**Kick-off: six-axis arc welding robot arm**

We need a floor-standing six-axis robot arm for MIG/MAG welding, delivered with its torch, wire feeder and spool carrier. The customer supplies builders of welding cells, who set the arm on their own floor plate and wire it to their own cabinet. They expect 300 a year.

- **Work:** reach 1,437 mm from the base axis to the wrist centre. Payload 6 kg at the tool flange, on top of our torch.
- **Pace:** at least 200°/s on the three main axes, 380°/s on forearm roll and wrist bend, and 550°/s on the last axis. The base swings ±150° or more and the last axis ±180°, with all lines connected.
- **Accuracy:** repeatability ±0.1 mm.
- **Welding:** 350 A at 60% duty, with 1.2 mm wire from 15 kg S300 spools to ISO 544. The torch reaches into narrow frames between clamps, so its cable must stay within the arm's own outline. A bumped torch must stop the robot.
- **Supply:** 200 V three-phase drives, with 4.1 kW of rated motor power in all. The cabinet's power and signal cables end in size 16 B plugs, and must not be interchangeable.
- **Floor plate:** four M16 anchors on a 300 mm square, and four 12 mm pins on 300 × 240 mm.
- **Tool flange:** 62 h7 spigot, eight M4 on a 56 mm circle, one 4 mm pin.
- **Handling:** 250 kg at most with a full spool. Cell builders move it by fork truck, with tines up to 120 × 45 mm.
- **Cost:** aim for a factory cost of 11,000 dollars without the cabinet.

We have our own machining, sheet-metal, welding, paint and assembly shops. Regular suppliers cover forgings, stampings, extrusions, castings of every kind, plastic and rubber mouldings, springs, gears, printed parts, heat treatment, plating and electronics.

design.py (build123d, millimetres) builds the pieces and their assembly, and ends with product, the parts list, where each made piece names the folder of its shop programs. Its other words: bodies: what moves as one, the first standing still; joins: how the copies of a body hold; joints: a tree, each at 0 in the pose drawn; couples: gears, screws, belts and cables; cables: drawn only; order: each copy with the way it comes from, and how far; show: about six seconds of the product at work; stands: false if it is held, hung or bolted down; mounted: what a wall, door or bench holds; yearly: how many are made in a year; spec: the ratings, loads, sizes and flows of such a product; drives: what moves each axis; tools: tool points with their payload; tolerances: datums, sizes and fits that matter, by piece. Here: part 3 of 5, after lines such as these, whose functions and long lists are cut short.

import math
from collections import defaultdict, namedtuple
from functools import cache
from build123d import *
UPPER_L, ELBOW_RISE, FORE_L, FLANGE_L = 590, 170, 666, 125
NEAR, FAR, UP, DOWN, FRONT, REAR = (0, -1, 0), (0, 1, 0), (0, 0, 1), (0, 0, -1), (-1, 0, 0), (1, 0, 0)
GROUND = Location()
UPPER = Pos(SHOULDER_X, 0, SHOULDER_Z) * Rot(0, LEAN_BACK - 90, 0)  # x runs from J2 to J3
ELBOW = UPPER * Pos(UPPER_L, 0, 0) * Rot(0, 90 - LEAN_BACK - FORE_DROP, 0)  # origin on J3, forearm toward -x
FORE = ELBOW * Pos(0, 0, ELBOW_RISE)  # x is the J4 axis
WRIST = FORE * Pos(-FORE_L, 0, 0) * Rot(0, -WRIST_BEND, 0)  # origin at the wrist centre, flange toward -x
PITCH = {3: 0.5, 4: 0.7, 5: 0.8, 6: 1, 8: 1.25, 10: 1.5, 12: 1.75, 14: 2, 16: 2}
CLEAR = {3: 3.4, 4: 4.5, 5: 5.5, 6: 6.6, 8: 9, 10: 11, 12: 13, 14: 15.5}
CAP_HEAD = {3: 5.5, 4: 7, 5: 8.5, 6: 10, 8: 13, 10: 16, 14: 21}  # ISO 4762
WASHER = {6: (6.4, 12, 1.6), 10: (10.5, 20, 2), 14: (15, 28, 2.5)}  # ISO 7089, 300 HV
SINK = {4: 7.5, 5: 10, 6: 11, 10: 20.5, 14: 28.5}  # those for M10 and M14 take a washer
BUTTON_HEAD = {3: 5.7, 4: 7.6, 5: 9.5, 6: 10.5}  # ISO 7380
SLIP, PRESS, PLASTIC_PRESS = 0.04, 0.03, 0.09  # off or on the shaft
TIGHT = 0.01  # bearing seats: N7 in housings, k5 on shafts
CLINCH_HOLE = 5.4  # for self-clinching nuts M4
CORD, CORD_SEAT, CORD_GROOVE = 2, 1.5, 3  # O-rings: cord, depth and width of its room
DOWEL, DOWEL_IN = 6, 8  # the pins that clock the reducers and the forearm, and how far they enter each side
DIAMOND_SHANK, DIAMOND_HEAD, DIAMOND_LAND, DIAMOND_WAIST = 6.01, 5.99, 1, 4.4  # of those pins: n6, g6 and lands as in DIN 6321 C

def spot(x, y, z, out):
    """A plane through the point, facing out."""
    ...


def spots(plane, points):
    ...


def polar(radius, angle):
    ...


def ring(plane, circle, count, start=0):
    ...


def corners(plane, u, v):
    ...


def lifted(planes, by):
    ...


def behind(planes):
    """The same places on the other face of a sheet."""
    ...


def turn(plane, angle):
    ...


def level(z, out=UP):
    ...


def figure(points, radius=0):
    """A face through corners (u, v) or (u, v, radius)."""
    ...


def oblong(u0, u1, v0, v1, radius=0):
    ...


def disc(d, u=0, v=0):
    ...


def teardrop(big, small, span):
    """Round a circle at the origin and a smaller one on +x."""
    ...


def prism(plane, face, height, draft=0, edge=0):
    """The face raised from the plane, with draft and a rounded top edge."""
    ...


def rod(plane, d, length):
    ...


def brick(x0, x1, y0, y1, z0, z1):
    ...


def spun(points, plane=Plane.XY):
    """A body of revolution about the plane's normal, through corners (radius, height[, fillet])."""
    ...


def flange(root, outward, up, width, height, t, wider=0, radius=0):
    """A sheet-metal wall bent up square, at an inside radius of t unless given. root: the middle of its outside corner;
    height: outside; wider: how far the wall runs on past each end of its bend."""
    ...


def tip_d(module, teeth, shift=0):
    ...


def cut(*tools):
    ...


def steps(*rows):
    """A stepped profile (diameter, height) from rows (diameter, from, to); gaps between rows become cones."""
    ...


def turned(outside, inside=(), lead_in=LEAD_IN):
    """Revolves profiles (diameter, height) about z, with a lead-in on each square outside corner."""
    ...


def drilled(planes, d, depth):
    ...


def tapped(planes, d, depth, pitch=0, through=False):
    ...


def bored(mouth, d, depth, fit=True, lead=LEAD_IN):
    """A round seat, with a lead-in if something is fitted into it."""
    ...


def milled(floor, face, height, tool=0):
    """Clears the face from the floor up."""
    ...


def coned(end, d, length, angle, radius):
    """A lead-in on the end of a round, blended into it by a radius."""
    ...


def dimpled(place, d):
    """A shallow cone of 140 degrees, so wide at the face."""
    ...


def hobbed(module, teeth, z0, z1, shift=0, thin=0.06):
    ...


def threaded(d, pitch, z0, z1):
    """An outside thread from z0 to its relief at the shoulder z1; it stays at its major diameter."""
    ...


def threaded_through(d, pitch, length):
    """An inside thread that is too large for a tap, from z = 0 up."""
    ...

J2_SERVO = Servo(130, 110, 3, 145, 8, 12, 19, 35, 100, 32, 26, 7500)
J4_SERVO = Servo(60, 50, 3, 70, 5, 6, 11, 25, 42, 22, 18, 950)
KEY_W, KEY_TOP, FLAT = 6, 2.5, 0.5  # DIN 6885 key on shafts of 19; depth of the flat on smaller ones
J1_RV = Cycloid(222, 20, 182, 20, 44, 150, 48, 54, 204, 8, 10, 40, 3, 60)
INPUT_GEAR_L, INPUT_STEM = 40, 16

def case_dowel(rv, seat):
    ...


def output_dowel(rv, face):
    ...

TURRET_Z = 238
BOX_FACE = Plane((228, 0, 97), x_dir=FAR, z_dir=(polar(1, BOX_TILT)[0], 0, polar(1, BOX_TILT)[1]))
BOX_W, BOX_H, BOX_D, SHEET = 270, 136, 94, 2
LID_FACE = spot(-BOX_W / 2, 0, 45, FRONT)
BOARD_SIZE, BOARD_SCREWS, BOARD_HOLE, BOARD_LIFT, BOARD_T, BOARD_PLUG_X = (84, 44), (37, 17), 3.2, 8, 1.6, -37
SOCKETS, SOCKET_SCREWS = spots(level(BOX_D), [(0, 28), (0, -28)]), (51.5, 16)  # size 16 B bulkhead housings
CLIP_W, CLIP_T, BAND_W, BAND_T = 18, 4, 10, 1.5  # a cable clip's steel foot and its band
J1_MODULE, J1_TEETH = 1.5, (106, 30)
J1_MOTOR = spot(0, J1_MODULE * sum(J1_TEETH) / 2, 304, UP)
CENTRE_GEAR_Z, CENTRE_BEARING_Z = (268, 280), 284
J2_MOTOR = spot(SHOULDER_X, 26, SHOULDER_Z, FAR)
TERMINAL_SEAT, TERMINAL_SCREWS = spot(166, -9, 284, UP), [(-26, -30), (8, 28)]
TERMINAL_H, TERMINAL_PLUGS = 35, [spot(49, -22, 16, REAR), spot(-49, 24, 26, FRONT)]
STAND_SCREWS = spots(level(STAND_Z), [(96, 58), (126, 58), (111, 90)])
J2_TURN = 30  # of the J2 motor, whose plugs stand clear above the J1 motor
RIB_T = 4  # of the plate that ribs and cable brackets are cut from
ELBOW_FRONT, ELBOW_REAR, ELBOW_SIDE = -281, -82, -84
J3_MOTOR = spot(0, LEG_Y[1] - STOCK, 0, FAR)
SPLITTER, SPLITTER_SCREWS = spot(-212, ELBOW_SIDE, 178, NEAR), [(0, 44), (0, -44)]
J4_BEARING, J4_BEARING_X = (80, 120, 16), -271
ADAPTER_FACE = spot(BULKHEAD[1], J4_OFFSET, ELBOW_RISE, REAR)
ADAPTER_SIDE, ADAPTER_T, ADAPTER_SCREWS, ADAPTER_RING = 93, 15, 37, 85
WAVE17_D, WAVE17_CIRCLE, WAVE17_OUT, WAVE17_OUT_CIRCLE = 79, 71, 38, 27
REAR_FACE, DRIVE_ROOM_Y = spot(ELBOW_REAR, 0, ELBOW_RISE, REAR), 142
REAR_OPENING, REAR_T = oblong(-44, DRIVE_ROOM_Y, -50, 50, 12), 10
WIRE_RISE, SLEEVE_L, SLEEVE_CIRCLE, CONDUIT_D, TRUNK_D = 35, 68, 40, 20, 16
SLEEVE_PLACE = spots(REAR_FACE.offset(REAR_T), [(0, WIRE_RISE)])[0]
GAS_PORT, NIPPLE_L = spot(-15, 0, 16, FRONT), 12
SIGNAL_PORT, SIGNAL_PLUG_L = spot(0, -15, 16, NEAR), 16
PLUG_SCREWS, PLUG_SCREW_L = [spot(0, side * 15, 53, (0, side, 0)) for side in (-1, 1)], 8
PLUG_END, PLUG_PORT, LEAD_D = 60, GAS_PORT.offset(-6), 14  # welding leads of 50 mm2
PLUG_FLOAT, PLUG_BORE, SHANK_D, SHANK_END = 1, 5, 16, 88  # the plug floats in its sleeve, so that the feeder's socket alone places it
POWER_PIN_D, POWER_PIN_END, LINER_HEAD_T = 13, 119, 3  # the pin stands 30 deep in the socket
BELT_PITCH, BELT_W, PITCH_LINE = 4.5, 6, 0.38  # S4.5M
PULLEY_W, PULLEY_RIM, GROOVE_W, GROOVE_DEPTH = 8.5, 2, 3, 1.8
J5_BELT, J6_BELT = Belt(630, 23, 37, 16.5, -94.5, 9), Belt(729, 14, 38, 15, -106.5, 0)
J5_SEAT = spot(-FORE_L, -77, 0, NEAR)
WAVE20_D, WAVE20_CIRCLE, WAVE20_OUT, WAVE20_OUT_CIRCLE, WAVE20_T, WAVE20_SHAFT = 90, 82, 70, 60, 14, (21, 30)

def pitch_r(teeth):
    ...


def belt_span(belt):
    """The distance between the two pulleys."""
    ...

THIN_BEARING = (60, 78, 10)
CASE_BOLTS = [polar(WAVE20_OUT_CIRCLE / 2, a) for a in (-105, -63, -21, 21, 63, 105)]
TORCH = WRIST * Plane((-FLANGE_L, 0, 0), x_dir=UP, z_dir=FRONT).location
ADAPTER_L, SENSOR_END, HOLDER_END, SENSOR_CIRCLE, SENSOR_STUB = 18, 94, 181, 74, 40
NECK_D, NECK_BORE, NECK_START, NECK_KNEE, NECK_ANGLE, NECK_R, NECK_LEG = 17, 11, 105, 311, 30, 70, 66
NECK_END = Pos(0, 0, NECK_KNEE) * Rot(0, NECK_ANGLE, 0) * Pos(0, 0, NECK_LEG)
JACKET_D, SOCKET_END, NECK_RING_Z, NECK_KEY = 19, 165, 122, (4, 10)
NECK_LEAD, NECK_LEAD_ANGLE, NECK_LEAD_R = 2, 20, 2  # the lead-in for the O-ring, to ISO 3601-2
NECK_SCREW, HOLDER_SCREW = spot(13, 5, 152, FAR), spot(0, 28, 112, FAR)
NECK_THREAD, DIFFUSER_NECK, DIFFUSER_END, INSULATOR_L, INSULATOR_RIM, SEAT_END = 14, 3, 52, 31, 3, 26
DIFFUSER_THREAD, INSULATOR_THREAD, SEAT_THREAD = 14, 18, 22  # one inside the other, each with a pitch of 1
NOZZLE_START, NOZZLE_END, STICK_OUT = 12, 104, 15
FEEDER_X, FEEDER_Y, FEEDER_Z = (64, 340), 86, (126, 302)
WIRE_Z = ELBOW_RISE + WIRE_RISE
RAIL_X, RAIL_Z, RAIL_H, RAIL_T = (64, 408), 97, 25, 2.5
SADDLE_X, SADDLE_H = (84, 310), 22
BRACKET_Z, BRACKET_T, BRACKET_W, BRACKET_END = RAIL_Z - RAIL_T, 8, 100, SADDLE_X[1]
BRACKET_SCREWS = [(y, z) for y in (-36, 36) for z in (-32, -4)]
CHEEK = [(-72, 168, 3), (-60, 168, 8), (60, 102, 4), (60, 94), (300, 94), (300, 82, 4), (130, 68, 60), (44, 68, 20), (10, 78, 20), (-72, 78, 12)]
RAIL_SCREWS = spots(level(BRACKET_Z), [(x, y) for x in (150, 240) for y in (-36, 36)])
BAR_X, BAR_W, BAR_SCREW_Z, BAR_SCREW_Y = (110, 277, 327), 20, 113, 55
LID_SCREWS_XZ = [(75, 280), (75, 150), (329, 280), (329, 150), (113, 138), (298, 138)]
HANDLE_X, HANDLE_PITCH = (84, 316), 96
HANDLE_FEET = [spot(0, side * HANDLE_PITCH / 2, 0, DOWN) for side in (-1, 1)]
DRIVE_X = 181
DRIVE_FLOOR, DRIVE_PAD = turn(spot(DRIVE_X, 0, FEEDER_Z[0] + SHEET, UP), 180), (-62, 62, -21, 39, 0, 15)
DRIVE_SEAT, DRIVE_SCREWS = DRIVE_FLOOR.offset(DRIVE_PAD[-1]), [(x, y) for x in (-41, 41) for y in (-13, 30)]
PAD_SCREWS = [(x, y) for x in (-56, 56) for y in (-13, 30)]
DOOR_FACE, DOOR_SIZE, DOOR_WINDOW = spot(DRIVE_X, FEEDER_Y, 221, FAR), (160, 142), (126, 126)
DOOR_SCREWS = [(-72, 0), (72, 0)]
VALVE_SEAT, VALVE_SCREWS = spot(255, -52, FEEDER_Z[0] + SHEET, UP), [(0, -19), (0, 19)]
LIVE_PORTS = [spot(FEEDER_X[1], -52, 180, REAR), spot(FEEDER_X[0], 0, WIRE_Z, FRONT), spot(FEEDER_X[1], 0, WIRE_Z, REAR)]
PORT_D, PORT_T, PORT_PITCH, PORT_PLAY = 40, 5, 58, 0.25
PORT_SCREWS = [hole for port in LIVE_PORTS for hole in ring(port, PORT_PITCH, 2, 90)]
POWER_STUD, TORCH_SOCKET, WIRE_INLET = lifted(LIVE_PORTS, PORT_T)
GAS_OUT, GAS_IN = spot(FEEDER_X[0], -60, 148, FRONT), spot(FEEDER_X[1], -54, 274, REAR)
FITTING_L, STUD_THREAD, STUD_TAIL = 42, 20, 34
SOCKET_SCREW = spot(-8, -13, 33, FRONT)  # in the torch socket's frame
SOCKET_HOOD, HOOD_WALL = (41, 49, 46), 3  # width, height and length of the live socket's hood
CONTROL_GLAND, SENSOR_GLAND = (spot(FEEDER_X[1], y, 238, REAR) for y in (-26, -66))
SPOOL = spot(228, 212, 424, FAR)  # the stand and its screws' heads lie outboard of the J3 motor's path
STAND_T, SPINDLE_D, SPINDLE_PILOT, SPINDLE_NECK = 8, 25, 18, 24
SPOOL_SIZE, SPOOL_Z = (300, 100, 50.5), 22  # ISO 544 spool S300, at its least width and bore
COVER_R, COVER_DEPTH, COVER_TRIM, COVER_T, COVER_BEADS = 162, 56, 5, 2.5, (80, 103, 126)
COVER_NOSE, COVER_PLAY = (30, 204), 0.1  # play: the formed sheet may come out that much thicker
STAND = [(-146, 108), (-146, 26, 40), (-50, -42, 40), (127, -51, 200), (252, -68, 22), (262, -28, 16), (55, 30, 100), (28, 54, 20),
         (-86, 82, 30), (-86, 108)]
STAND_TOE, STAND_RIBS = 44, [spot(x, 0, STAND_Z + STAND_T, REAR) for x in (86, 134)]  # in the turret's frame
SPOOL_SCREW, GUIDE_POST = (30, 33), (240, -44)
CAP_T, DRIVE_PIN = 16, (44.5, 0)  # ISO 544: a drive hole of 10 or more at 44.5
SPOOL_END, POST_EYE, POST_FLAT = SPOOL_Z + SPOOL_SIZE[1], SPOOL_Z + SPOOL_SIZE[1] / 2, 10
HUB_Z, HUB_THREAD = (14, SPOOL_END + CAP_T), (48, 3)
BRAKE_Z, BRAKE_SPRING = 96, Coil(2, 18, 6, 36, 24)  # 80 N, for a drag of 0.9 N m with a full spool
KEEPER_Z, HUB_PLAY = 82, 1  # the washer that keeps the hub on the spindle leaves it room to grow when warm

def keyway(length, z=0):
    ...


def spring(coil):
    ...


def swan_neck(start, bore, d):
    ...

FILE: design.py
def make_torch_neck():
    """The conductor. Its bare end is clamped in the socket, whose key enters the slot and fixes the tool point.
    The end and the slot both pass the O-ring, so each has a ramp for it."""
    wide, long = NECK_KEY
    with BuildPart() as part:
        add(swan_neck(NECK_START, NECK_BORE, NECK_D))
        cut(rod(Plane(NECK_END).offset(-NECK_THREAD - 2), 12, NECK_THREAD + 2))  # M12 x 1
        dimpled(spot(0, -NECK_D / 2, NECK_START + long - wide / 2, NEAR), wide + 2 * NECK_LEAD)
        milled(spot(0, -4.5, NECK_START, NEAR), oblong(-wide / 2, wide / 2, -4, long, 1.5), NECK_D / 2 - 4, 3)
        coned(level(NECK_START, DOWN), NECK_D, NECK_LEAD, NECK_LEAD_ANGLE, NECK_LEAD_R)
    return part.part


def make_neck_sleeve():
    return swan_neck(SOCKET_END, NECK_D, JACKET_D)


def spanner_flats(floor, across, height):
    for angle in (0, 180):
        milled(turn(floor, angle), oblong(across / 2, across / 2 + 10, -12, 12, 4), height, 8)


def make_diffuser():
    """Holds the contact tip and lets the gas out round it. Its shoulder takes the current from the neck."""
    with BuildPart() as part:
        turned(steps((12, -NECK_THREAD, 0), (DIFFUSER_THREAD, 0, SEAT_END), (12.5, SEAT_END + 1, DIFFUSER_END)),
               steps((5, -NECK_THREAD, DIFFUSER_END)), 0.3)
        threaded(12, 1, -NECK_THREAD, 0)
        threaded(DIFFUSER_THREAD, 1, DIFFUSER_END, DIFFUSER_NECK)
        tapped([level(DIFFUSER_END)], 6, 10)
        spanner_flats(level(DIFFUSER_END - 8), 11, 8)
        drilled([spot(7, 0, 35, REAR), spot(0, 7, 39, FAR)], 2.5, 14)
    return part.part


def make_nozzle_seat():
    """A spanner on its flats draws it tight on the insulator's rim, and that on the neck.
    The nozzle screws up to its shoulder, at z = 0, by hand."""
    tip, back = NOZZLE_START - SEAT_END, NOZZLE_START - INSULATOR_RIM
    with BuildPart() as part:
        turned(steps((SEAT_THREAD, tip, 0), (24, 0, back)), steps((INSULATOR_THREAD - 1, tip, back)), 0.3)
        threaded(SEAT_THREAD, 1, tip, 0)
        tapped([level(back)], INSULATOR_THREAD, back - tip, 1, through=True)
        spanner_flats(level(back - 6), 22, 6)
    return part.part


def make_nozzle():
    with BuildPart() as part:
        turned([(25, NOZZLE_START), (25, 60), (18.5, NOZZLE_END)], steps((SEAT_THREAD - 1, NOZZLE_START, 58), (15, 80, NOZZLE_END)), 0.3)
        tapped([level(NOZZLE_START, DOWN)], SEAT_THREAD, 17, 1)
    return part.part


# ================================================================ feeder


def make_feeder_bracket():
    t, x0, half = BRACKET_T, ELBOW_REAR + REAR_T, BRACKET_W / 2
    with BuildPart() as part:
        add(brick(x0 + 2.5 * t, BRACKET_END, -half, half, BRACKET_Z - t, BRACKET_Z))
        add(flange((x0, 0, BRACKET_Z - t), FRONT, UP, BRACKET_W, ELBOW_RISE + 8 - BRACKET_Z + t, t, radius=1.5 * t))
        cut(*[rod(place, CLEAR[6], t) for place in spots(REAR_FACE.offset(REAR_T), BRACKET_SCREWS)])
        tapped(RAIL_SCREWS, 6, t, through=True)
    return part.part


def make_bracket_cheek():
    """Stitch-welded, above and below in turn, to each edge of the feeder's bracket: a gusset in its corner, and a web under the rail."""
    with BuildPart() as part:
        with BuildSketch():
            add(figure(CHEEK))
        extrude(amount=RIB_T)
    return part.part


def make_feeder_saddle():
    """A channel, open downward, that stiffens the rail over the bracket."""
    (x0, x1), t, half = SADDLE_X, RAIL_T, FEEDER_Y + 1
    with BuildPart() as part:
        add(brick(x0, x1, -half + 2 * t, half - 2 * t, BRACKET_Z, RAIL_Z))
        for side in (-1, 1):
            add(flange(((x0 + x1) / 2, side * half, RAIL_Z), (0, side, 0), DOWN, x1 - x0, SADDLE_H, t))
        with BuildSketch(Plane.XZ):
            add(figure([(x0, RAIL_Z - 10), (x0, RAIL_Z - SADDLE_H), (x0 + 14, RAIL_Z - SADDLE_H)]))
        extrude(amount=half, both=True, mode=Mode.SUBTRACT)
        cut(*[rod(place, CLEAR[6], t) for place in RAIL_SCREWS])
    return part.part


def make_feeder_rail():
    """Its slots let the feeder slide to suit the torch cable."""
    (x0, x1), t, half = RAIL_X, RAIL_T, FEEDER_Y + 1
    with BuildPart() as part:
        add(brick(x0, x1, -half + 2 * t, half - 2 * t, RAIL_Z, RAIL_Z + t))
        for side in (-1, 1):
            add(flange(((x0 + x1) / 2, side * half, RAIL_Z), (0, side, 0), UP, x1 - x0, RAIL_H, t))
        with BuildSketch(Plane.XZ):
            for start, end in ((76, 176), (190, 236), (248, 300), (312, 350)):
                SlotCenterPoint(((start + end) / 2, BAR_SCREW_Z), (end - 4, BAR_SCREW_Z), CLEAR[6])
        extrude(amount=half, both=True, mode=Mode.SUBTRACT)
        cut(*[rod(place, CLEAR[6], t) for place in lifted(RAIL_SCREWS, t)])
        with BuildSketch(level(RAIL_Z)):
            with Locations([(x, 0) for x in (195, 350)]):
                RectangleRounded(60, 110, 12)
        extrude(amount=t, mode=Mode.SUBTRACT)
    return part.part


def make_insulator_bar():
    """Keeps welding current off the arm, should a stray wire touch the feeder's case; z = 0 is its top."""
    half, drop = FEEDER_Y + 1 - RAIL_T, FEEDER_Z[0] - BAR_SCREW_Z
    with BuildPart() as part:
        with BuildSketch():
            Rectangle(BAR_W, 2 * half)
        extrude(amount=-BAR_W)
        tapped(spots(level(0), [(0, side * BAR_SCREW_Y) for side in (-1, 1)]), 6, 15.5)
        tapped([spot(0, side * half, -drop, (0, side, 0)) for side in (-1, 1)], 6, 16)
    return part.part


def make_drive_insulator():
    """The live wire drive is screwed into blind holes in it, and other screws hold it to the case."""
    t = DRIVE_PAD[-1]
    with BuildPart() as part:
        add(brick(*DRIVE_PAD))
        tapped(spots(level(t), DRIVE_SCREWS), 5, 10.5)
        drilled(spots(level(t), PAD_SCREWS), CLEAR[4], t)
    return part.part


def port_flange(thread):
    with BuildPart() as part:
        with BuildSketch():
            with PolarLocations(0, 2, 90):
                add(teardrop(PORT_D / 2 + 2, 7, PORT_PITCH / 2))
            Circle(thread / 2 + PORT_PLAY, mode=Mode.SUBTRACT)
            with PolarLocations(PORT_PITCH / 2, 2, 90):
                Circle(CLEAR[4] / 2, mode=Mode.SUBTRACT)
        extrude(amount=PORT_T)
    return part.part


def make_socket_flange():
    return port_flange(STUD_THREAD)


def make_inlet_flange():
    return port_flange(12)


def make_socket_hood():
    """Covers the live torch socket, and shares its flange's screws. A key reaches the socket's clamp screw through its side."""
    (w, h, length), t, ear = SOCKET_HOOD, HOOD_WALL, PORT_PITCH / 2 + 7
    with BuildPart() as part:
        add(prism(Plane.XY, oblong(-w / 2, w / 2, -ear, ear, 8), PORT_T))
        add(prism(Plane.XY, oblong(-w / 2, w / 2, -h / 2, h / 2, 8), length))
        milled(level(length - t, DOWN), oblong(t - w / 2, w / 2 - t, t - h / 2, h / 2 - t, 6), length - t, 10)
        bored(level(length), SHANK_D + 2 * PLUG_FLOAT, t + 0.5, fit=False)
        drilled(ring(level(PORT_T), PORT_PITCH, 2, 90), CLEAR[4], PORT_T)
        drilled([SOCKET_SCREW.offset(w / 2 + SOCKET_SCREW.origin.X)], SINK[5], t + 1)
    return part.part


def lid_screw_places(y):
    return [spot(x, side * y, z, (0, side, 0)) for side in (-1, 1) for x, z in LID_SCREWS_XZ]


def chassis_nut_places():
    return lid_screw_places(FEEDER_Y - SHEET) + spots(VALVE_SEAT, VALVE_SCREWS) + spots(DRIVE_FLOOR, PAD_SCREWS) + PORT_SCREWS

def make_feeder_chassis():
    (x0, x1), (z0, z1), t, half = FEEDER_X, FEEDER_Z, SHEET, FEEDER_Y - SHEET
    width, lip, top = 2 * half - 4 * t, 20, z1 - 2 * t
    with BuildPart() as part:
        add(brick(x0 + 2 * t, x1 - 2 * t, -width / 2, width / 2, z0, z0 + t))
        for x, out, inward in ((x0, FRONT, REAR), (x1, REAR, FRONT)):
            add(flange((x, 0, z0), out, UP, width, top - z0, t))
            for side in (-1, 1):
                add(flange((x, side * half, (z0 + 12 + top) / 2), (0, side, 0), inward, top - z0 - 12, lip, t))
        for side in (-1, 1):
            add(flange(((x0 + x1) / 2, side * half, z0), (0, side, 0), UP, x1 - x0 - 2 * lip - 12, lip, t))
        cut(*[rod(place.offset(-t), CLEAR[12], t) for place in (GAS_OUT, GAS_IN, CONTROL_GLAND, SENSOR_GLAND)])
        cut(*[rod(place.offset(-t), PORT_D, t) for place in LIVE_PORTS])
        cut(*[rod(place, CLEAR[6], t) for place in spots(level(z0), [(x, side * BAR_SCREW_Y) for x in BAR_X for side in (-1, 1)])])
        drilled(chassis_nut_places(), CLINCH_HOLE, t)
    return part.part


def make_feeder_lid():
    (x0, x1), (z0, z1), t = FEEDER_X, FEEDER_Z, SHEET
    with BuildPart() as part:
        with BuildSketch(level(z1 - t)):
            add(oblong(x0, x1, -FEEDER_Y + 2 * t, FEEDER_Y - 2 * t))
            with Locations([(x, side * HANDLE_PITCH / 2) for x in HANDLE_X for side in (-1, 1)]):
                Circle(CLEAR[5] / 2, mode=Mode.SUBTRACT)
            with Locations((182, -56)), GridLocations(8, 0, 20, 1):
                SlotOverall(30, 3, rotation=90, mode=Mode.SUBTRACT)
        extrude(amount=t)
        for side in (-1, 1):
            add(flange(((x0 + x1) / 2, side * FEEDER_Y, z1), (0, side, 0), DOWN, x1 - x0, z1 - z0, t))
        cut(*[rod(place, CLEAR[4], t) for place in lid_screw_places(FEEDER_Y - t)])
        with BuildSketch(DOOR_FACE):
            RectangleRounded(*DOOR_WINDOW, 8)
        extrude(amount=-t, mode=Mode.SUBTRACT)
        drilled(spots(DOOR_FACE, DOOR_SCREWS), CLINCH_HOLE, t)
    return part.part


def make_feeder_door():
    """Two thumb screws free it, to thread the wire, set the pressure arm or change the roll."""
    with BuildPart() as part:
        with BuildSketch():
            RectangleRounded(*DOOR_SIZE, 8)
            with Locations(DOOR_SCREWS):
                Circle(CLEAR[4] / 2, mode=Mode.SUBTRACT)
        extrude(amount=SHEET)
    return part.part


# ================================================================ spool


def make_spool_stand():
    """In the spool's frame; its foot is bent toward the turret's middle."""
    t, (u0, _), (u1, v) = STAND_T, STAND[0], STAND[-1]
    with BuildPart() as part:
        with BuildSketch(level(-t)):
            add(figure(STAND))
            with Locations(SPOOL_SCREW, GUIDE_POST):
                Circle(CLEAR[8] / 2, mode=Mode.SUBTRACT)
            Circle(SPINDLE_PILOT / 2 + 0.15, mode=Mode.SUBTRACT)
        extrude(amount=t)
        add(flange(((u0 + u1) / 2, v + 2.5 * t, 0), FAR, DOWN, u1 - u0, SPOOL.origin.Y - STAND_TOE, t, radius=1.5 * t))
        cut(*[rod(Plane(SPOOL.location.inverse() * place.location), CLEAR[8], t) for place in STAND_SCREWS])
    return part.part


def make_stand_rib():
    """Two of them are welded into the stand's bend, clear of its radius."""
    toe, wall, clip = STAND_TOE + 26, SPOOL.origin.Y - STAND_T, 1.75 * STAND_T
    with BuildPart() as part:
        with BuildSketch():
            add(figure([(toe, 0), (wall - clip, 0), (wall, clip), (wall, 80), (wall - 12, 80, 8), (toe + 30, 44, 30), (toe, 8, 4)]))
        extrude(amount=RIB_T)
    return part.part


def spool_cover_form(wall):
    """The cover's outside, or with its wall the tool that it is formed over, in the spool's frame."""
    depth, outline = COVER_DEPTH + COVER_TRIM, teardrop(COVER_R - wall, COVER_NOSE[0] - wall, COVER_NOSE[1])
    with BuildPart() as part:
        add(prism(level(depth + wall / 10, DOWN), outline, depth - 0.9 * wall, 5, 10 - wall))
        cut(*[Solid.make_torus(r, 7 + wall, level(-5)) for r in COVER_BEADS])
    return part.part.solid()


def make_spool_cover():
    inside = level(COVER_T)
    with BuildPart() as part:
        add(spool_cover_form(0))
        cut(spool_cover_form(COVER_T), prism(level(COVER_DEPTH), disc(500), 2 * COVER_TRIM))
        drilled([inside], SPINDLE_NECK + 1, COVER_T)
        drilled(spots(inside, [SPOOL_SCREW]), CLEAR[8], COVER_T)
    return part.part


def make_spindle():
    """The brake's stud stands in its free end."""
    collar, end = COVER_T + 2 * COVER_PLAY, KEEPER_Z + HUB_PLAY
    with BuildPart() as part:
        turned(steps((SPINDLE_PILOT, 1 - STAND_T, 0), (SPINDLE_NECK, 0, collar), (44, collar, HUB_Z[0]), (SPINDLE_D - 0.1, HUB_Z[0], end)))
        tapped([level(1 - STAND_T, DOWN)], 10, 22)
        tapped([level(end)], 10, 19)
    return part.part


def make_spool_hub():
    """The brake lies in its counterbore; a screw's head in its flange is the pin that passes the drag to the spool."""
    (z0, z1), shoulder = HUB_Z, SPOOL_END - 7
    with BuildPart() as part:
        turned(steps((104, z0, SPOOL_Z), (SPOOL_SIZE[2] - 0.5, SPOOL_Z, shoulder), (HUB_THREAD[0], shoulder, z1)),
               steps((SPINDLE_D, z0, KEEPER_Z), (31, KEEPER_Z, BRAKE_Z), (35, BRAKE_Z, z1)))
        threaded(*HUB_THREAD, z1, shoulder)
        tapped(spots(level(SPOOL_Z), [DRIVE_PIN]), 5, SPOOL_Z - z0, through=True)
    return part.part


def make_brake_spring():
    return spring(BRAKE_SPRING)


def make_hub_cap():
    """The hand nut that keeps the spool on its hub, with holes for the fingers."""
    d, pitch = HUB_THREAD
    with BuildPart() as part:
        turned(steps((112, 0, 6), (60, 6, CAP_T)), steps((d - pitch, 0, CAP_T)))
        threaded_through(d, pitch, CAP_T)
        drilled(ring(level(6), 85, 5), 20, 6)
    return part.part


def make_guide_post():
    """Holds the coupling of the wire's conduit, and insulates it from the stand."""
    flat = spot(POST_FLAT, 0, POST_EYE, REAR)
    with BuildPart() as part:
        turned(steps((30, 0, POST_EYE + 15)), lead_in=1)
        tapped([level(0, DOWN)], 8, 20)
        milled(flat, oblong(-24, 24, -15, 26, 7), 15 - POST_FLAT)
        tapped([flat], 12, 14, 1.5)
        drilled([flat], 8.5, POST_FLAT + 15)
    return part.part




def hexagon(across):
    return figure([polar(across / math.sqrt(3), 60 * k) for k in range(6)])


def bores(planes, d, depth):
    return [rod(plane.offset(-depth), d, depth) for plane in planes]


def threads(planes, d, depth, pitch=0, male=False):
    return [{"male": male, "d": d, "pitch": pitch or PITCH[d], "from": list(p.origin), "to": list(p.offset(-depth).origin)} for p in planes]


@cache
def make_screw(standard, d, length):
    tip = [(0, -length), (0.4 * d, -length), (d / 2, 0.1 * d - length)]
    with BuildPart() as part:
        if standard == "ISO4762":
            r, top = CAP_HEAD[d] / 2, d
            add(spun([*tip, (d / 2, 0), (r, 0), (r, 0.9 * d), (r - 0.1 * d, d), (0, d)]))
        elif standard == "ISO7380":
            r, top = BUTTON_HEAD[d] / 2, 0.55 * d
            add(spun([*tip, (d / 2, 0), (r, 0), (r, 0.08 * d), (0.9 * r, 0.22 * d), (0.42 * r, top), (0, top)]))
        else:
            top = 0
            add(spun([*tip, (d / 2, 0), (0, 0)]))
        key = {"ISO4762": 0.8, "ISO7380": 0.62}.get(standard, 0.5) * d
        cut(prism(level(top - 0.45 * d), hexagon(key), d))
    return part.part


@cache
def make_ring(bore, outside, width):
    """A washer, a bush or one ring of a bearing."""
    with BuildPart() as part:
        turned(steps((outside, 0, width)), steps((bore, 0, width)), 0.3 * (width > 4))
    return part.part


def make_inner_ring(bore, outside, width):
    return make_ring(bore, bore + 0.32 * (outside - bore), width)


def make_outer_ring(bore, outside, width):
    return make_ring(bore + 0.32 * (outside - bore) + 0.4, outside, width)


def make_j4_bearing_ring(inner):
    bore, outside, width = J4_BEARING
    return make_ring(bore, 99.8, width) if inner else make_ring(100.2, outside, width)


@cache
def make_lip_seal(shaft, outside, width):
    """Its lip is drawn 0.2 into the shaft."""
    r, big = shaft / 2, outside / 2
    with BuildPart() as part:
        add(spun([(r + 0.5, 0), (big - 0.4, 0), (big, 0.4), (big, width), (big - 1.6, width), (big - 1.6, 1.8), (r + 2.4, 1.8),
                  (r + 2.4, width - 1), (r + 0.5, width - 1), (r - 0.2, width - 2), (r + 0.5, 2)]))
    return part.part


@cache
def make_o_ring(bore):
    with BuildPart() as part:
        Torus((bore + CORD) / 2, CORD / 2)
    return part.part


@cache
def make_nut(d, across, height):
    with BuildPart() as part:
        add(prism(Plane.XY, hexagon(across), height))
        cut(rod(Plane.XY, d, height))
    return part.part


def make_lock_nut():
    with BuildPart() as part:
        add([make_nut(10, 16, 8.4), make_ring(10, 15, 3).moved(Pos(0, 0, 8.4))])
    return part.part


@cache
def make_thumb_screw():
    with BuildPart() as part:
        turned(steps((4, -8, 0), (8, 0, 6), (16, 6, 9.5)), lead_in=0.4)
    return part.part


@cache
def make_pin(d, length):
    with BuildPart() as part:
        turned(steps((d, 0, length)), lead_in=d / 10)
    return part.part


@cache
def make_diamond_pin():
    """Shank, undercut and head. The head bears only on two lands, at +y and -y, and leaves room along x."""
    r, land, waist = DIAMOND_HEAD / 2, DIAMOND_LAND / 2, DIAMOND_WAIST / 2
    edge = math.sqrt(r**2 - land**2)
    with BuildPart() as part:
        turned(steps((DIAMOND_SHANK, 0, DOWEL_IN), (DOWEL - 0.4, DOWEL_IN, DOWEL_IN + 1), (DIAMOND_HEAD, DOWEL_IN + 1, 2 * DOWEL_IN)))
        with BuildSketch(level(DOWEL_IN)):
            add(figure([(waist, 0), (land, edge), (land, DOWEL), (DOWEL, DOWEL), (DOWEL, -DOWEL), (land, -DOWEL), (land, -edge)]))
            mirror(about=Plane.YZ)
        extrude(amount=DOWEL_IN, mode=Mode.SUBTRACT)
    return part.part


@cache
def make_standoff():
    with BuildPart() as part:
        turned(steps((4.2, 0, BOARD_LIFT)), steps((3, 0, BOARD_LIFT)), 0)
    return part.part


@cache
def make_clinch_nut():
    with BuildPart() as part:
        turned(steps((CLINCH_HOLE, -0.9, 0), (7.9, 0, 2)), steps((4, -0.9, 2)), 0)
    return part.part


@cache
def make_grease_plug():
    with BuildPart() as part:
        turned(steps((10, -8, 0), (14, 0, 3)))
        cut(prism(level(-2), hexagon(5), 5))
    return part.part


def make_grease_nipple():
    with BuildPart() as part:
        turned([*steps((10, -6, 0), (8, 0, 6), (4.5, 8, 11)), (6.5, 13), (4, 16)])
        add(prism(Plane.XY, hexagon(12), 5))
    return part.part


def make_brake_stud():
    with BuildPart() as part:
        turned(steps((10, -70, 0)), lead_in=0.6)
    return part.part


@cache
def make_gland(d, cable, across, height):
    with BuildPart() as part:
        turned([*steps((d, -8, 3.5), (0.8 * across, 3.5, 5.5), (1.12 * across, 5.5, height - 5)), (0.8 * across, height)],
               steps((cable + 0.5, -8, height)))
        add(prism(Plane.XY, hexagon(across), 3.5).cut(rod(Plane.XY, cable + 0.5, 4)))
    return part.part


@cache
def make_clip(d, reach):
    """A lined band on a flat foot: the cable runs along x, reach from the screw."""
    axis = spot(-BAND_W / 2, reach, d / 2 + CLIP_T, REAR)
    with BuildPart() as part:
        add(prism(Plane.XY, oblong(-CLIP_W / 2, CLIP_W / 2, -9, reach + 9, 6), CLIP_T))
        add(rod(axis, d + 2 * BAND_T + 0.4, BAND_W))
        cut(rod(axis, d + 0.4, BAND_W), rod(Plane.XY, CLEAR[6], CLIP_T))
    return part.part


# ---------------------------------------------------------------- servo motors: z = 0 on the flange, the shaft toward +z


def servo_plugs(servo):
    """Where the power and the encoder cable leave their keyed plugs."""
    half, brake, encoder = servo.side / 2, -servo.stator - servo.brake / 2, -servo.stator - servo.brake - servo.encoder / 2
    if servo.side <= 40:
        return [spot(14, y, encoder - servo.encoder / 2 - 6, REAR) for y in (8, -8)]
    if servo.side <= 80:
        return [spot(half + 10, 12, brake, REAR), spot(half + 10, -12, encoder, REAR)]
    return [spot(half + 12, -20, brake + 22, UP), spot(half + 12, 14, encoder + 22, UP)]


def servo_section(servo, bore):
    """Square, with the corners hollowed for the screwdriver."""
    half = servo.side / 2
    hollows = [disc(CAP_HEAD[servo.screw] + 2, *polar(servo.circle / 2 + out, 45 + 90 * k)) for k in range(4) for out in (0, 0.8 * servo.screw)]
    section = oblong(-half, half, -half, half, 0.3 * half).cut(*hollows, disc(bore))
    return section.faces().sort_by(SortBy.AREA)[-1]


def encoder_d(servo):
    return min(0.76 * servo.side, 60)


def plug_body(servo, place, depth):
    d = min(0.24 * servo.side, 19)
    return rod(place.offset(-depth), d, depth)


@cache
def make_servo_stator(servo):
    half = servo.side / 2
    with BuildPart() as part:
        add(prism(level(-servo.flange), oblong(-half, half, -half, half, 0.22 * half), servo.flange))
        add(rod(Plane.XY, servo.pilot - SLIP, servo.pilot_h))
        add(prism(level(-servo.stator), servo_section(servo, 0.5 * servo.side), servo.stator - servo.flange))
        cut(rod(level(-servo.flange), servo.shaft + 0.1, servo.flange + servo.pilot_h))
        cut(*bores(ring(Plane.XY, servo.circle, 4, 45), CLEAR[servo.screw], servo.flange))
    return part.part


@cache
def make_servo_rotor(servo):
    """Magnet drum, brake disc and encoder disc on one shaft."""
    r, back = servo.shaft / 2, -servo.stator - servo.brake
    with BuildPart() as part:
        turned(steps((0.52 * encoder_d(servo), back - 7, back - 6), (0.6 * servo.shaft, back - 6, -servo.stator - 8),
                     (0.6 * servo.side, -servo.stator - 8, -servo.stator - 4), (servo.shaft, -servo.stator - 4, 6 - servo.stator),
                     (0.5 * servo.side - 1, 6 - servo.stator, -servo.flange - 0.5),
                     (servo.shaft - 0.02, -servo.flange - 0.5, servo.shaft_l)), lead_in=0.3)
        if servo.shaft == 19:
            add(brick(r - 3, r + KEY_TOP, -KEY_W / 2 + 0.01, KEY_W / 2 - 0.01, servo.shaft_l - 24, servo.shaft_l - 2))
        else:
            cut(brick(r - FLAT, r + 1, -r, r, 6, servo.shaft_l))
        if servo.shaft > 8:
            cut(*bores([level(servo.shaft_l)], *shaft_thread(servo)))
    return part.part


def shaft_thread(servo):
    return (6, 16) if servo.shaft == 19 else (4, 10)


@cache
def make_servo_brake(servo):
    back, plug = -servo.stator - servo.brake, servo_plugs(servo)[0]
    with BuildPart() as part:
        add(prism(level(back), servo_section(servo, 0.6 * servo.shaft + 0.1), servo.brake))
        cut(rod(level(-servo.stator - 8.5), 0.6 * servo.side + 2, 8.5))
        if servo.side > 40:
            add(plug_body(servo, plug, 12 if servo.side <= 80 else 32))
        if servo.side > 80:
            add(rod(spot(servo.side / 2 - 1, plug.origin.Y, plug.origin.Z - 22, REAR), 16, 12))
    return part.part


@cache
def make_servo_encoder(servo):
    back, plugs, d = -servo.stator - servo.brake, servo_plugs(servo), encoder_d(servo)
    with BuildPart() as part:
        add(prism(level(back, DOWN), disc(d), servo.encoder, 0, 0.06 * servo.side))
        if servo.side <= 40:
            add([brick(-6, 14, p.origin.Y - 5, p.origin.Y + 5, p.origin.Z - 5, p.origin.Z + 9) for p in plugs])
        else:
            add(plug_body(servo, plugs[1], 0.12 * servo.side + 18 if servo.side <= 80 else 32))
        if servo.side > 80:
            add(rod(spot(15, plugs[1].origin.Y, plugs[1].origin.Z - 22, REAR), 16, servo.side / 2 - 4))
        cut(rod(level(back, DOWN), 0.66 * d, 10))
    return part.part


# ---------------------------------------------------------------- reducers


def make_rv_case(rv):
    bore = rv.out_d + 0.2
    with BuildPart() as part:
        turned(steps((rv.pilot - SLIP, -rv.pilot_l, 0), (rv.flange_d, 0, rv.flange_t), (rv.pilot, rv.flange_t, rv.nose)),
               steps((bore, -rv.pilot_l, -6.1), (bore + 8, -6.1, 16.1), (bore, 16.1, rv.nose)))
        cut(*bores(ring(level(rv.flange_t), rv.circle, rv.screws, 22.5), CLEAR[rv.screw], rv.flange_t))
        cut(*[rod(place, DOWEL + 0.02, DOWEL_IN + 2) for place in case_dowel(rv, Plane.XY)])
    return part.part


def make_rv_carrier(rv, output, size, sun):
    """With its cycloid discs and the spur gears on its crankshafts, as blanks without teeth"""
    cranks = ring(level(-rv.pilot_l, DOWN), sun + rv.planet + 1, rv.planets, 90)
    with BuildPart() as part:
        turned(steps((rv.out_d - SLIP, -rv.pilot_l, -6), (rv.out_d + 7.8, -6, 16), (rv.out_d - SLIP, 16, rv.out_z)),
               steps((rv.bore, -rv.pilot_l, rv.out_z)))
        add([rod(crank, 14, 1) for crank in cranks] + [rod(crank.offset(1), rv.planet, 7) for crank in cranks])
        cut(*bores(spots(level(rv.out_z), output), size, 24), *bores(output_dowel(rv, level(rv.out_z)), DOWEL + 0.02, DOWEL_IN + 2))
    return part.part


@cache
def make_input_gear():
    """In the motor's frame: bored and keyed for a shaft of 19 x 35."""
    start, seat = 8, J2_SERVO.shaft_l
    with BuildPart() as part:
        turned(steps((30, start, seat + 2), (INPUT_STEM, seat + 2, start + INPUT_GEAR_L)),
               steps((J2_SERVO.shaft, start, seat), (CLEAR[6], seat, start + INPUT_GEAR_L)))
        cut(keyway(seat - start - 1, start))
    return part.part


def make_centre_gear():
    z0, z1 = CENTRE_GEAR_Z
    with BuildPart() as part:
        turned(steps((66, TURRET_Z + J1_RV.pilot_l + 0.5, z0), (tip_d(J1_MODULE, J1_TEETH[0]), z0, z1), (65, z1, CENTRE_BEARING_Z),
                     (THIN_BEARING[0], CENTRE_BEARING_Z, CENTRE_BEARING_Z + THIN_BEARING[2])),
               steps((52, TURRET_Z + J1_RV.pilot_l + 0.5, CENTRE_BEARING_Z + THIN_BEARING[2])), 0.3)
        hobbed(J1_MODULE, J1_TEETH[0], z0, z1)
    return part.part


def make_j4_reducer_case():
    with BuildPart() as part:
        turned(steps((J4_SERVO.pilot - TIGHT, -4, 0), (WAVE17_D - SLIP, 0, 12), (63, 12, 29)), steps((46.2, -4, 20.1), (WAVE17_OUT + 0.1, 20.1, 29)))
        cut(*bores(ring(level(0, DOWN), WAVE17_CIRCLE, 8, 22.5), 4, 10))
    return part.part


def make_j4_reducer_output():
    with BuildPart() as part:
        turned(steps((46, 1, 20), (WAVE17_OUT - SLIP, 20, 33)), steps((43, 1, 17), (10, 17, 33)))
        cut(*bores(ring(level(33), WAVE17_OUT_CIRCLE, 6), 5, 11))
    return part.part


def make_j4_wave_generator():
    seat, r = J4_SERVO.shaft_l - ADAPTER_T, J4_SERVO.shaft / 2
    with BuildPart() as part:
        turned(steps((42.8, 1, 12)), steps((J4_SERVO.shaft, 1, seat), (CLEAR[4], seat, 12)))
        add(brick(r - FLAT + 0.02, r + 1, -3, 3, 1, seat))
    return part.part


def make_j5_reducer_case():
    with BuildPart() as part:
        turned(steps((WAVE20_D - SLIP, 0, WAVE20_T)), steps((WAVE20_OUT + 0.1, 0, 2.9), (74.2, 2.9, 9.1), (WAVE20_SHAFT[1] + 0.1, 9.1, WAVE20_T)))
        cut(*bores(ring(level(WAVE20_T), WAVE20_CIRCLE, 8, 22.5), CLEAR[3], WAVE20_T))
    return part.part


def make_j5_reducer_output():
    with BuildPart() as part:
        turned(steps((WAVE20_OUT - SLIP, -WAVE20_T, 3), (74, 3, 9)), steps((24, -WAVE20_T, -12), (50.2, -12, 9)))
        cut(*bores(spots(level(-WAVE20_T, DOWN), CASE_BOLTS), 4, 11))
    return part.part


def make_j5_wave_generator():
    bore, d = WAVE20_SHAFT
    end = J5_SEAT.origin.Y - J5_BELT.y + PULLEY_W
    with BuildPart() as part:
        turned(steps((d, -11.9, -8), (50, -8, 8.9), (d - 0.02, 8.9, end)), steps((bore, -11.9, end)))
        cut(brick(d / 2 - FLAT, d, -d, d, end - PULLEY_W, end))
    return part.part


def make_belt(belt):
    """About the wrist pulley, with the motor on +x; its teeth are drawn on the two free runs only"""
    span, big, small = belt_span(belt), pitch_r(belt.wrist) - PITCH_LINE, pitch_r(belt.motor) - PITCH_LINE
    normal = math.degrees(math.acos((big - small) / span))
    start, along = Vector(polar(big, normal)), Vector(polar(1, normal - 90))
    teeth = [start + along * BELT_PITCH * k for k in range(4, int(span / BELT_PITCH) - 3)]
    with BuildPart() as part:
        with BuildSketch():
            add(teardrop(big + 1.1, small + 1.1, span))
            add(teardrop(big, small, span), mode=Mode.SUBTRACT)
            with Locations([(p.X, side * (p.Y - 0.3)) for p in teeth for side in (1, -1)]):
                Circle(1.3)
        extrude(amount=BELT_W)
    return part.part


# ---------------------------------------------------------------- electrics


def socket_housing(insert_top):
    """A size 16 B bulkhead housing with its insert, without its locking lever"""
    with BuildPart() as part:
        add(prism(Plane.XY, oblong(-56.5, 56.5, -21.5, 21.5, 5), 4))
        add(prism(Plane.XY, oblong(-47, 47, -21.5, 21.5, 4), 27))
        cut(prism(level(10), oblong(-43, 43, -17.5, 17.5, 2), 17))
        add(prism(level(-14), oblong(-42, 42, -17, 17, 2), insert_top + 14))
        cut(*[rod(place, CLEAR[4], 4) for place in corners(Plane.XY, *SOCKET_SCREWS)])
    return part.part


def make_socket():
    """For power. It has pins, six of them heavy ones for J1 and J2."""
    with BuildPart() as part:
        add(socket_housing(12))
        with BuildSketch(level(12)):
            with Locations((21, 0)), GridLocations(18, 10, 2, 3):
                Circle(2)
            with Locations((21, 0)), GridLocations(6, 7, 2, 4):
                Circle(0.8)
            with Locations((-20, 0)), GridLocations(7, 7, 5, 4):
                Circle(1.25)
        extrude(amount=9)
    return part.part


def make_signal_socket():
    """It has female contacts in another pattern, so neither cable fits the other's place."""
    with BuildPart() as part:
        add(socket_housing(18))
        with BuildSketch(level(18)), GridLocations(6, 5, 12, 6):
            Circle(0.9)
        extrude(amount=-6, mode=Mode.SUBTRACT)
    return part.part


def make_earth_lug():
    """Its crimp barrel points to -x."""
    barrel = spot(-18, 0, 2.5, REAR)
    with BuildPart() as part:
        add([rod(Plane.XY, 12, 1), brick(-12, 0, -2, 2, 0, 1), rod(barrel, 4.6, 8)])
        cut(rod(Plane.XY, 6.4, 1), rod(barrel, 2.4, 8))
    return part.part


def make_terminal_box():
    with BuildPart() as part:
        add(prism(Plane.XY, oblong(-36, 36, -39, 39, 5), TERMINAL_H, 0, 2))
        add([rod(place.offset(-14), d, 14) for place, d in zip(TERMINAL_PLUGS, (20, 12))])
        cut(*[rod(place, CLEAR[4], TERMINAL_H) for place in spots(Plane.XY, TERMINAL_SCREWS)])
        cut(*[rod(place, SINK[4], 5) for place in spots(level(TERMINAL_H - 5), TERMINAL_SCREWS)])
    return part.part


def make_splitter():
    """Where the arm's harness branches to J3, J4, J5 and J6."""
    with BuildPart() as part:
        add(prism(Plane.XY, oblong(-6, 6, -49, 49, 3), 3))
        add(prism(Plane.XY, oblong(-12, 12, -39, 39, 2), 18))
        cut(*[rod(place, CLEAR[4], 3) for place in spots(Plane.XY, SPLITTER_SCREWS)])
    return part.part


def make_shock_sensor():
    """The neck's socket in its nose has a key, an O-ring groove and a slit collar."""
    flutes, (wide, long), collar = ring(level(ADAPTER_L + 8), SENSOR_CIRCLE, 4), NECK_KEY, 136
    bore, groove = NECK_D + SLIP, (NECK_RING_Z - CORD_GROOVE / 2, NECK_RING_Z + CORD_GROOVE / 2)
    with BuildPart() as part:
        turned([*steps((25, -6, ADAPTER_L - 3), (SENSOR_STUB - SLIP, ADAPTER_L - 3, ADAPTER_L), (86, ADAPTER_L, 27), (82, 27, 52), (87, 53, 61),
                       (92, 63, 74), (90, 75, 85)), (74, SENSOR_END), *steps((SENSOR_STUB - SLIP, SENSOR_END, 125), (39, 125, SOCKET_END))],
               steps((CONDUIT_D + 0.5, -6, 10), (6, 10, NECK_START), (bore, NECK_START, groove[0]), (NECK_D + 2 * CORD_SEAT, *groove),
                     (bore, groove[1], SOCKET_END)))
        add(brick(0.01 - wide / 2, wide / 2 - 0.01, -NECK_D / 2 - 1, -NECK_BORE / 2 - 0.5, NECK_START, NECK_START + long - 2))
        cut(*[rod(place, 10, SENSOR_END) for place in flutes], *bores(flutes, CLEAR[5], 8))
        cut(*[brick(SENSOR_CIRCLE / 2, 50, -5, 5, ADAPTER_L + 8, 52).rotate(Axis.Z, 90 * k) for k in range(4)])
        cut(brick(0, 20, -0.75, 0.75, collar, SOCKET_END), brick(0, 20, -20, 20, collar, collar + 1.5))
        cut(rod(NECK_SCREW, SINK[6], 15), *bores([NECK_SCREW], CLEAR[6], 5), *bores([NECK_SCREW], 6, 25), *bores([HOLDER_SCREW], 5, 17))
    return part.part


def make_nozzle_insulator():
    """A wear part, threaded inside and out, that keeps the nozzle off the welding current."""
    plain = DIFFUSER_NECK + 2
    with BuildPart() as part:
        turned(steps((21, 0, INSULATOR_RIM), (INSULATOR_THREAD, INSULATOR_RIM, SEAT_END), (16.5, SEAT_END + 1, INSULATOR_L)),
               steps((DIFFUSER_THREAD + 0.2, 0, plain), (DIFFUSER_THREAD, plain, INSULATOR_L)), 0)
    return part.part


def make_contact_tip():
    with BuildPart() as part:
        turned([*steps((6, -8, 0), (8, 0, 42)), (5, 49)], steps((1.4, -8, 49)))
    return part.part


def make_wire_drive():
    """Gear motor, frame, wire guides, pressure arm and pressure roll; z = 0 is the floor, the wire runs along x."""
    wire = WIRE_Z - DRIVE_SEAT.origin.Z
    axle = spot(0, 12, wire - 20.6, FAR)
    with BuildPart() as part:
        add(brick(-47, 47, -19, 36, 0, 5))
        add(prism(spot(0, 22, 0, NEAR), figure([(-44, 0), (44, 0), (44, wire + 50, 10), (-44, wire + 50, 10)]), 10))
        add([rod(axle.offset(10), 72, 16), rod(axle.offset(26), 60, 40)])
        add([brick(x - 7, x + 7, -8, 12, wire - 8, wire + 8) for x in (-33, 33)])
        add([brick(-26, 40, 7, 12, wire + 14, wire + 30), rod(spot(0, -5, wire + 15.6, FAR), 30, 12), rod(spot(33, 4, wire + 8, UP), 14, 60)])
        cut(rod(spot(-45, 0, wire, REAR), 2, 90), rod(axle, 10.1, 30))
        cut(*[rod(place, CLEAR[5], 5) for place in spots(Plane.XY, DRIVE_SCREWS)])
    return part.part


def make_feed_roll():
    """A V-grooved roll of 40 on the gear motor's shaft."""
    with BuildPart() as part:
        turned([(16, -14), (16, -6), (40, -6), (40, -0.7), (38.6, 0), (40, 0.7), (40, 6), (10, 6), (10, 41.9)])
    return part.part

def make_gas_valve():
    with BuildPart() as part:
        add(prism(Plane.XY, oblong(-10, 10, -24, 24, 3), 3))
        add([brick(-14, 14, -11, 11, 0, 30), rod(level(30), 28, 30), rod(spot(-26, 0, 20, REAR), 9, 52)])
        cut(rod(spot(-26, 0, 20, REAR), 4, 52), *[rod(place, CLEAR[4], 3) for place in spots(Plane.XY, VALVE_SCREWS)])
    return part.part


@cache
def make_fitting():
    """A bulkhead quick coupling, M12."""
    with BuildPart() as part:
        turned(steps((8, -22, -11), (12, -11, 0), (16, 0, 10), (21, 10, 28), (14, 30, 36), (9, 36, FITTING_L)), steps((5, -22, FITTING_L)))
        add(prism(Plane.XY, hexagon(22), 7).cut(rod(Plane.XY, 5, 7)))
    return part.part


def make_power_stud():
    with BuildPart() as part:
        turned(steps((LEAD_D, -STUD_TAIL, -15), (STUD_THREAD, -15, 0), (28, 0, 14), (20, 14, 30)))
    return part.part


def make_torch_socket():
    """Its slit nose clamps the torch cable's power pin. The wire runs through its middle, and the current enters at its tail."""
    floor = TORCH_SOCKET.origin.X - SLEEVE_PLACE.origin.X - POWER_PIN_END - LINER_HEAD_T
    ear, collar = -SOCKET_SCREW.origin.X, 23
    with BuildPart() as part:
        turned(steps((LEAD_D, -STUD_TAIL, -15), (STUD_THREAD, -15, 0), (32, 0, 5), (22, 5, FITTING_L)),
               steps((4, -STUD_TAIL, floor), (POWER_PIN_D, floor, FITTING_L)))
        add(prism(SOCKET_SCREW.offset(-2 * ear), figure([(6, -8.5), (6, 8.5), (-7, 8.5, 6), (-7, -8.5, 6)]), 2 * ear))
        cut(brick(-0.75, 0.75, -25, 0, collar, FITTING_L), brick(-12, 12, -25, 0, collar, collar + 1.5))
        cut(*bores([SOCKET_SCREW], CLEAR[5], ear), *bores([SOCKET_SCREW], 5, 2 * ear))
    return part.part


def make_cable_plug():
    """The torch cable's insulated end; gas and the sensor's pair enter it from the side. Its conductor is not drawn"""
    with BuildPart() as part:
        turned(steps((CONDUIT_D, -REAR_T, PLUG_END), (SHANK_D, PLUG_END, SHANK_END)),
               steps((PLUG_BORE, -REAR_T, PLUG_END), (POWER_PIN_D - SLIP, PLUG_END, SHANK_END)))
        cut(rod(PLUG_PORT, 10.5, 2), *bores([PLUG_PORT], 6, 7.5), *bores([SIGNAL_PORT], 8, 11.5))
        cut(*bores(PLUG_SCREWS, 6 + 2 * PLUG_FLOAT, PLUG_SCREW_L + PLUG_FLOAT))
    return part.part


def make_power_pin():
    """The plug's brass end. The liner's O-ring lies in its mouth."""
    seat = POWER_PIN_END - CORD_GROOVE
    with BuildPart() as part:
        turned(steps((POWER_PIN_D - SLIP, PLUG_END, POWER_PIN_END)),
               steps((PLUG_BORE, PLUG_END, seat), (PLUG_BORE + 2 * CORD_SEAT, seat, POWER_PIN_END)), 0.3)
    return part.part


def make_liner_head():
    """Crimped on the liner and shut in between pin and socket, it keeps the gas from leaving to the rear."""
    with BuildPart() as part:
        turned(steps((PLUG_BORE - SLIP, -14, 0), (10, 0, LINER_HEAD_T)), [*steps((3.5, -14, -4), (1.5, -4, 1)), (4, LINER_HEAD_T)], 0.3)
    return part.part


def make_hose_nipple():
    with BuildPart() as part:
        turned(steps((6, -11.5, -6), (10, -6, NIPPLE_L)), steps((3, -11.5, NIPPLE_L)))
    return part.part


def make_sensor_plug():
    with BuildPart() as part:
        turned(steps((8, -10.5, 1.5), (11, 1.5, 10), (8, 12, SIGNAL_PLUG_L)))
    return part.part


@cache
def make_handle():
    half = HANDLE_PITCH / 2
    with BuildPart() as part:
        with BuildLine(Plane.YZ) as path:
            FilletPolyline((-half, 0), (-half, 25), (half, 25), (half, 0), radius=11)
        with BuildSketch(spot(0, -half, 0, UP)):
            Circle(5)
        sweep(path=path.line)
        cut(*bores(HANDLE_FEET, 5, 10))
    return part.part


def make_spool():
    d, width, bore = SPOOL_SIZE
    with BuildPart() as part:
        turned(steps((d, 0, 8), (180, 8, width - 8), (d, width - 8, width)), steps((bore, 0, width)))
        for face in (level(0, DOWN), level(width)):
            sector = figure([polar(56, 5), polar(d / 2 - 7, 2), polar(d / 2 - 7, 15), polar(d / 2 - 7, 28), polar(56, 25)])
            cut(*[prism(face.offset(-5), sector.rotate(Axis.Z, 30 * k), 5) for k in range(12)])
        cut(*bores(spots(level(0, DOWN), [DRIVE_PIN]), 10, 15))
    return part.part


def make_wire_coil():
    return make_ring(180, 256, SPOOL_SIZE[1] - 16)


# ================================================================ the order of assembly
# Each step notes where its copies go (AT), what they move with (BODIES) and what grips them (JOINS).
# Cap screws are class 12.9. All screws go in with threadlocker, which also seals those that reach a grease room, and the bare
# faces of covers and gear cases get liquid gasket; neither is drawn, nor is the grease

AT, BODIES, JOINS, SCREWS = defaultdict(list), defaultdict(list), [], {}
SCREW_NAMES = {"ISO4762": "Cap screw", "ISO7380": "Button screw", "ISO4026": "Set screw"}


def listed(vector):
    return [round(value, 4) + 0 for value in vector]


def step(copies, way, travel):
    return {"put": copies, "from": way, "travel": travel}


def group(name, way, travel, *work, then=None):
    """Built aside, then put in as one. then: a second move of its way out."""
    last = {"put": [f"@{name}"], "path": [listed(Vector(way) * travel), then]} if then else step([f"@{name}"], way, travel)
    return [{"group": name, "steps": [s for part in work for s in part]}, last]


class Body(namedtuple("Body", "name frame")):
    """What moves as one, and the frame that its places are given in."""

    def within(self, plane):
        return Body(self.name, self.frame * plane.location)

    def point(self, *xyz):
        return listed((self.frame * Pos(*xyz)).position)

    def way(self, direction):
        return listed(Vector((self.frame * Pos(*direction)).position) - self.frame.position)

    def has(self, piece, *places, **joins):
        names = []
        for place in places or [Plane.XY]:
            AT[piece].append(self.frame * place.location)
            names.append(f"{piece}-{len(AT[piece])}")
        BODIES[self.name] += names
        JOINS.extend([name, other, kind] for name in names for kind, other in joins.items())
        return names

    def first(self, piece, *places):
        return [{"put": self.has(piece, *places)}]

    def put(self, piece, way, travel, *places, **joins):
        return [step(self.has(piece, *places, **joins), self.way(way), travel)]

    def onto(self, piece, travel, *places, **joins):
        """Each copy comes down its own axis."""
        ways = defaultdict(list)
        for place in places:
            ways[tuple(listed(place.z_dir))].append(place)
        return [s for way, alike in ways.items() for s in self.put(piece, way, travel, *alike, **joins)]

    def screws(self, d, length, seats, standard="ISO4762", travel=0, painted=False):
        name = f"{SCREW_NAMES[standard]} M{d}x{length}{' painted' * painted}"
        SCREWS[name] = (standard, d, length)
        return self.onto(name, travel or length + 20, *seats)


def facing(plane, x_dir):
    """Where a motor stands whose shaft goes into this seat."""
    return Plane(plane.origin, x_dir, -plane.z_dir)


def bearing(size, outer, inner, place, way, travel, seat, shaft, held_by="press"):
    in_seat = {held_by: seat} if held_by else {}
    rings = outer.has(f"Bearing {size} outer", place, **in_seat) + inner.has(f"Bearing {size} inner", place, press=shaft)
    return [step(rings, outer.way(way), travel)]


def servo(name, link, rotor, place):
    fixed = [copy for part in ("stator", "brake", "encoder") for copy in link.has(f"{name} {part}", place)]
    return fixed + rotor.has(f"{name} rotor", place)


def servo_screws(motor, link, place, length):
    seats = ring(facing(place, place.x_dir).offset(motor.flange), motor.circle, 4, 45)
    return link.screws(motor.screw, length, seats, travel=motor.stator + motor.brake + motor.encoder + length)


def o_ring(link, bore, floor, travel):
    return link.onto(f"O-ring {bore}x{CORD}", travel, floor.offset(CORD_SEAT / 2))


def face_ring(link, face, d, travel=20):
    return o_ring(link, d - CORD, face.offset(-CORD_SEAT), travel)


def motor_ring(motor, link, seat):
    return face_ring(link, seat, motor.pilot + 6)


def clinch_nuts(link, sheet, mouths, open_side):
    """Pressed home from behind; those in a wall come in by the tray's open side."""
    work = []
    for place in behind(mouths):
        in_wall = abs(place.z_dir.dot(Vector(open_side))) < 0.5
        moves = [place.z_dir * 8, Vector(open_side) * 200] if in_wall else [place.z_dir * 110]
        work.append({"put": link.has("Clinch nut M4", place, press=f"{sheet}-1"), "path": [link.way(move) for move in moves]})
    return work


def pilot_ring(link, seat, pilot, length, travel=70):
    """Squeezed under the end of a pilot."""
    return o_ring(link, pilot - 2 * CORD - 1, seat.offset(-length - CORD_SEAT), travel)


def dowel(link, casting, mouths, travel=40):
    """Pressed in with its lands facing along the bolt circle, so that it only clocks what the pilot centres."""
    return link.onto(f"Diamond pin {DOWEL}x{2 * DOWEL_IN}", travel, *lifted(mouths, -DOWEL_IN), press=f"{casting}-1")


def output_screws(face, points, grip, d, travel):
    seats = spots(face.offset(grip), points)
    return upper_arm.onto(f"Washer M{d}", travel, *lifted(seats, -WASHER[d][2])) + upper_arm.screws(d, 50, seats, travel=travel, painted=True)


def case_screws(rv, link, seat, length, painted=True):
    return link.screws(rv.screw, length, ring(seat.offset(rv.flange_t), rv.circle, rv.screws, 22.5), painted=painted)


def clip_on(link, kind, place, sheet=0, travel=20):
    """A cable clip with its screw, and with a nut where it stands on a sheet."""
    nut = link.onto("Nut M6", 12, facing(place.offset(-sheet), place.x_dir)) if sheet else []
    return link.onto(f"{kind} clip", travel, place) + link.screws(6, 16, [place.offset(CLIP_T)], "ISO7380", travel + 16) + nut


base, turret, centre_gear, j1_rotor, j2_rotor = (Body(n, GROUND) for n in ("base", "turret", "centre gear", "J1 rotor", "J2 rotor"))
upper_arm = Body("upper arm", UPPER)
elbow, j3_rotor, j4_rotor, j4_pinion, feed_roll = (Body(n, ELBOW) for n in ("elbow", "J3 rotor", "J4 rotor", "J4 pinion", "feed roll"))
forearm, j5_rotor, j5_input, j6_rotor = (Body(n, FORE) for n in ("forearm", "J5 rotor", "J5 input", "J6 rotor"))
wrist, j6_input, lay_shaft, tool_flange = (Body(n, WRIST) for n in ("wrist", "J6 input", "lay shaft", "flange"))
bulkhead, box, stand, spool = Body("elbow", FORE), base.within(BOX_FACE), turret.within(SPOOL), Body("spool", SPOOL.location)
torch, neck_end = Body("flange", TORCH), Body("flange", TORCH * NECK_END)

J1_PLACE, J2_PLACE, J3_PLACE = facing(J1_MOTOR, NEAR), turn(facing(J2_MOTOR, REAR), J2_TURN), facing(J3_MOTOR, FRONT)
J4_PLACE, J4_REDUCER = facing(ADAPTER_FACE.offset(ADAPTER_T), NEAR), facing(ADAPTER_FACE, FAR)
BOARD_PLACE = facing(LID_FACE.offset(SHEET - BOARD_LIFT), FAR)
ROLL_PLACE = spot(DRIVE_X, 0, WIRE_Z - 20.6, NEAR)
WIRE_EYE = spot(*GUIDE_POST, POST_EYE, REAR).offset(POST_FLAT)
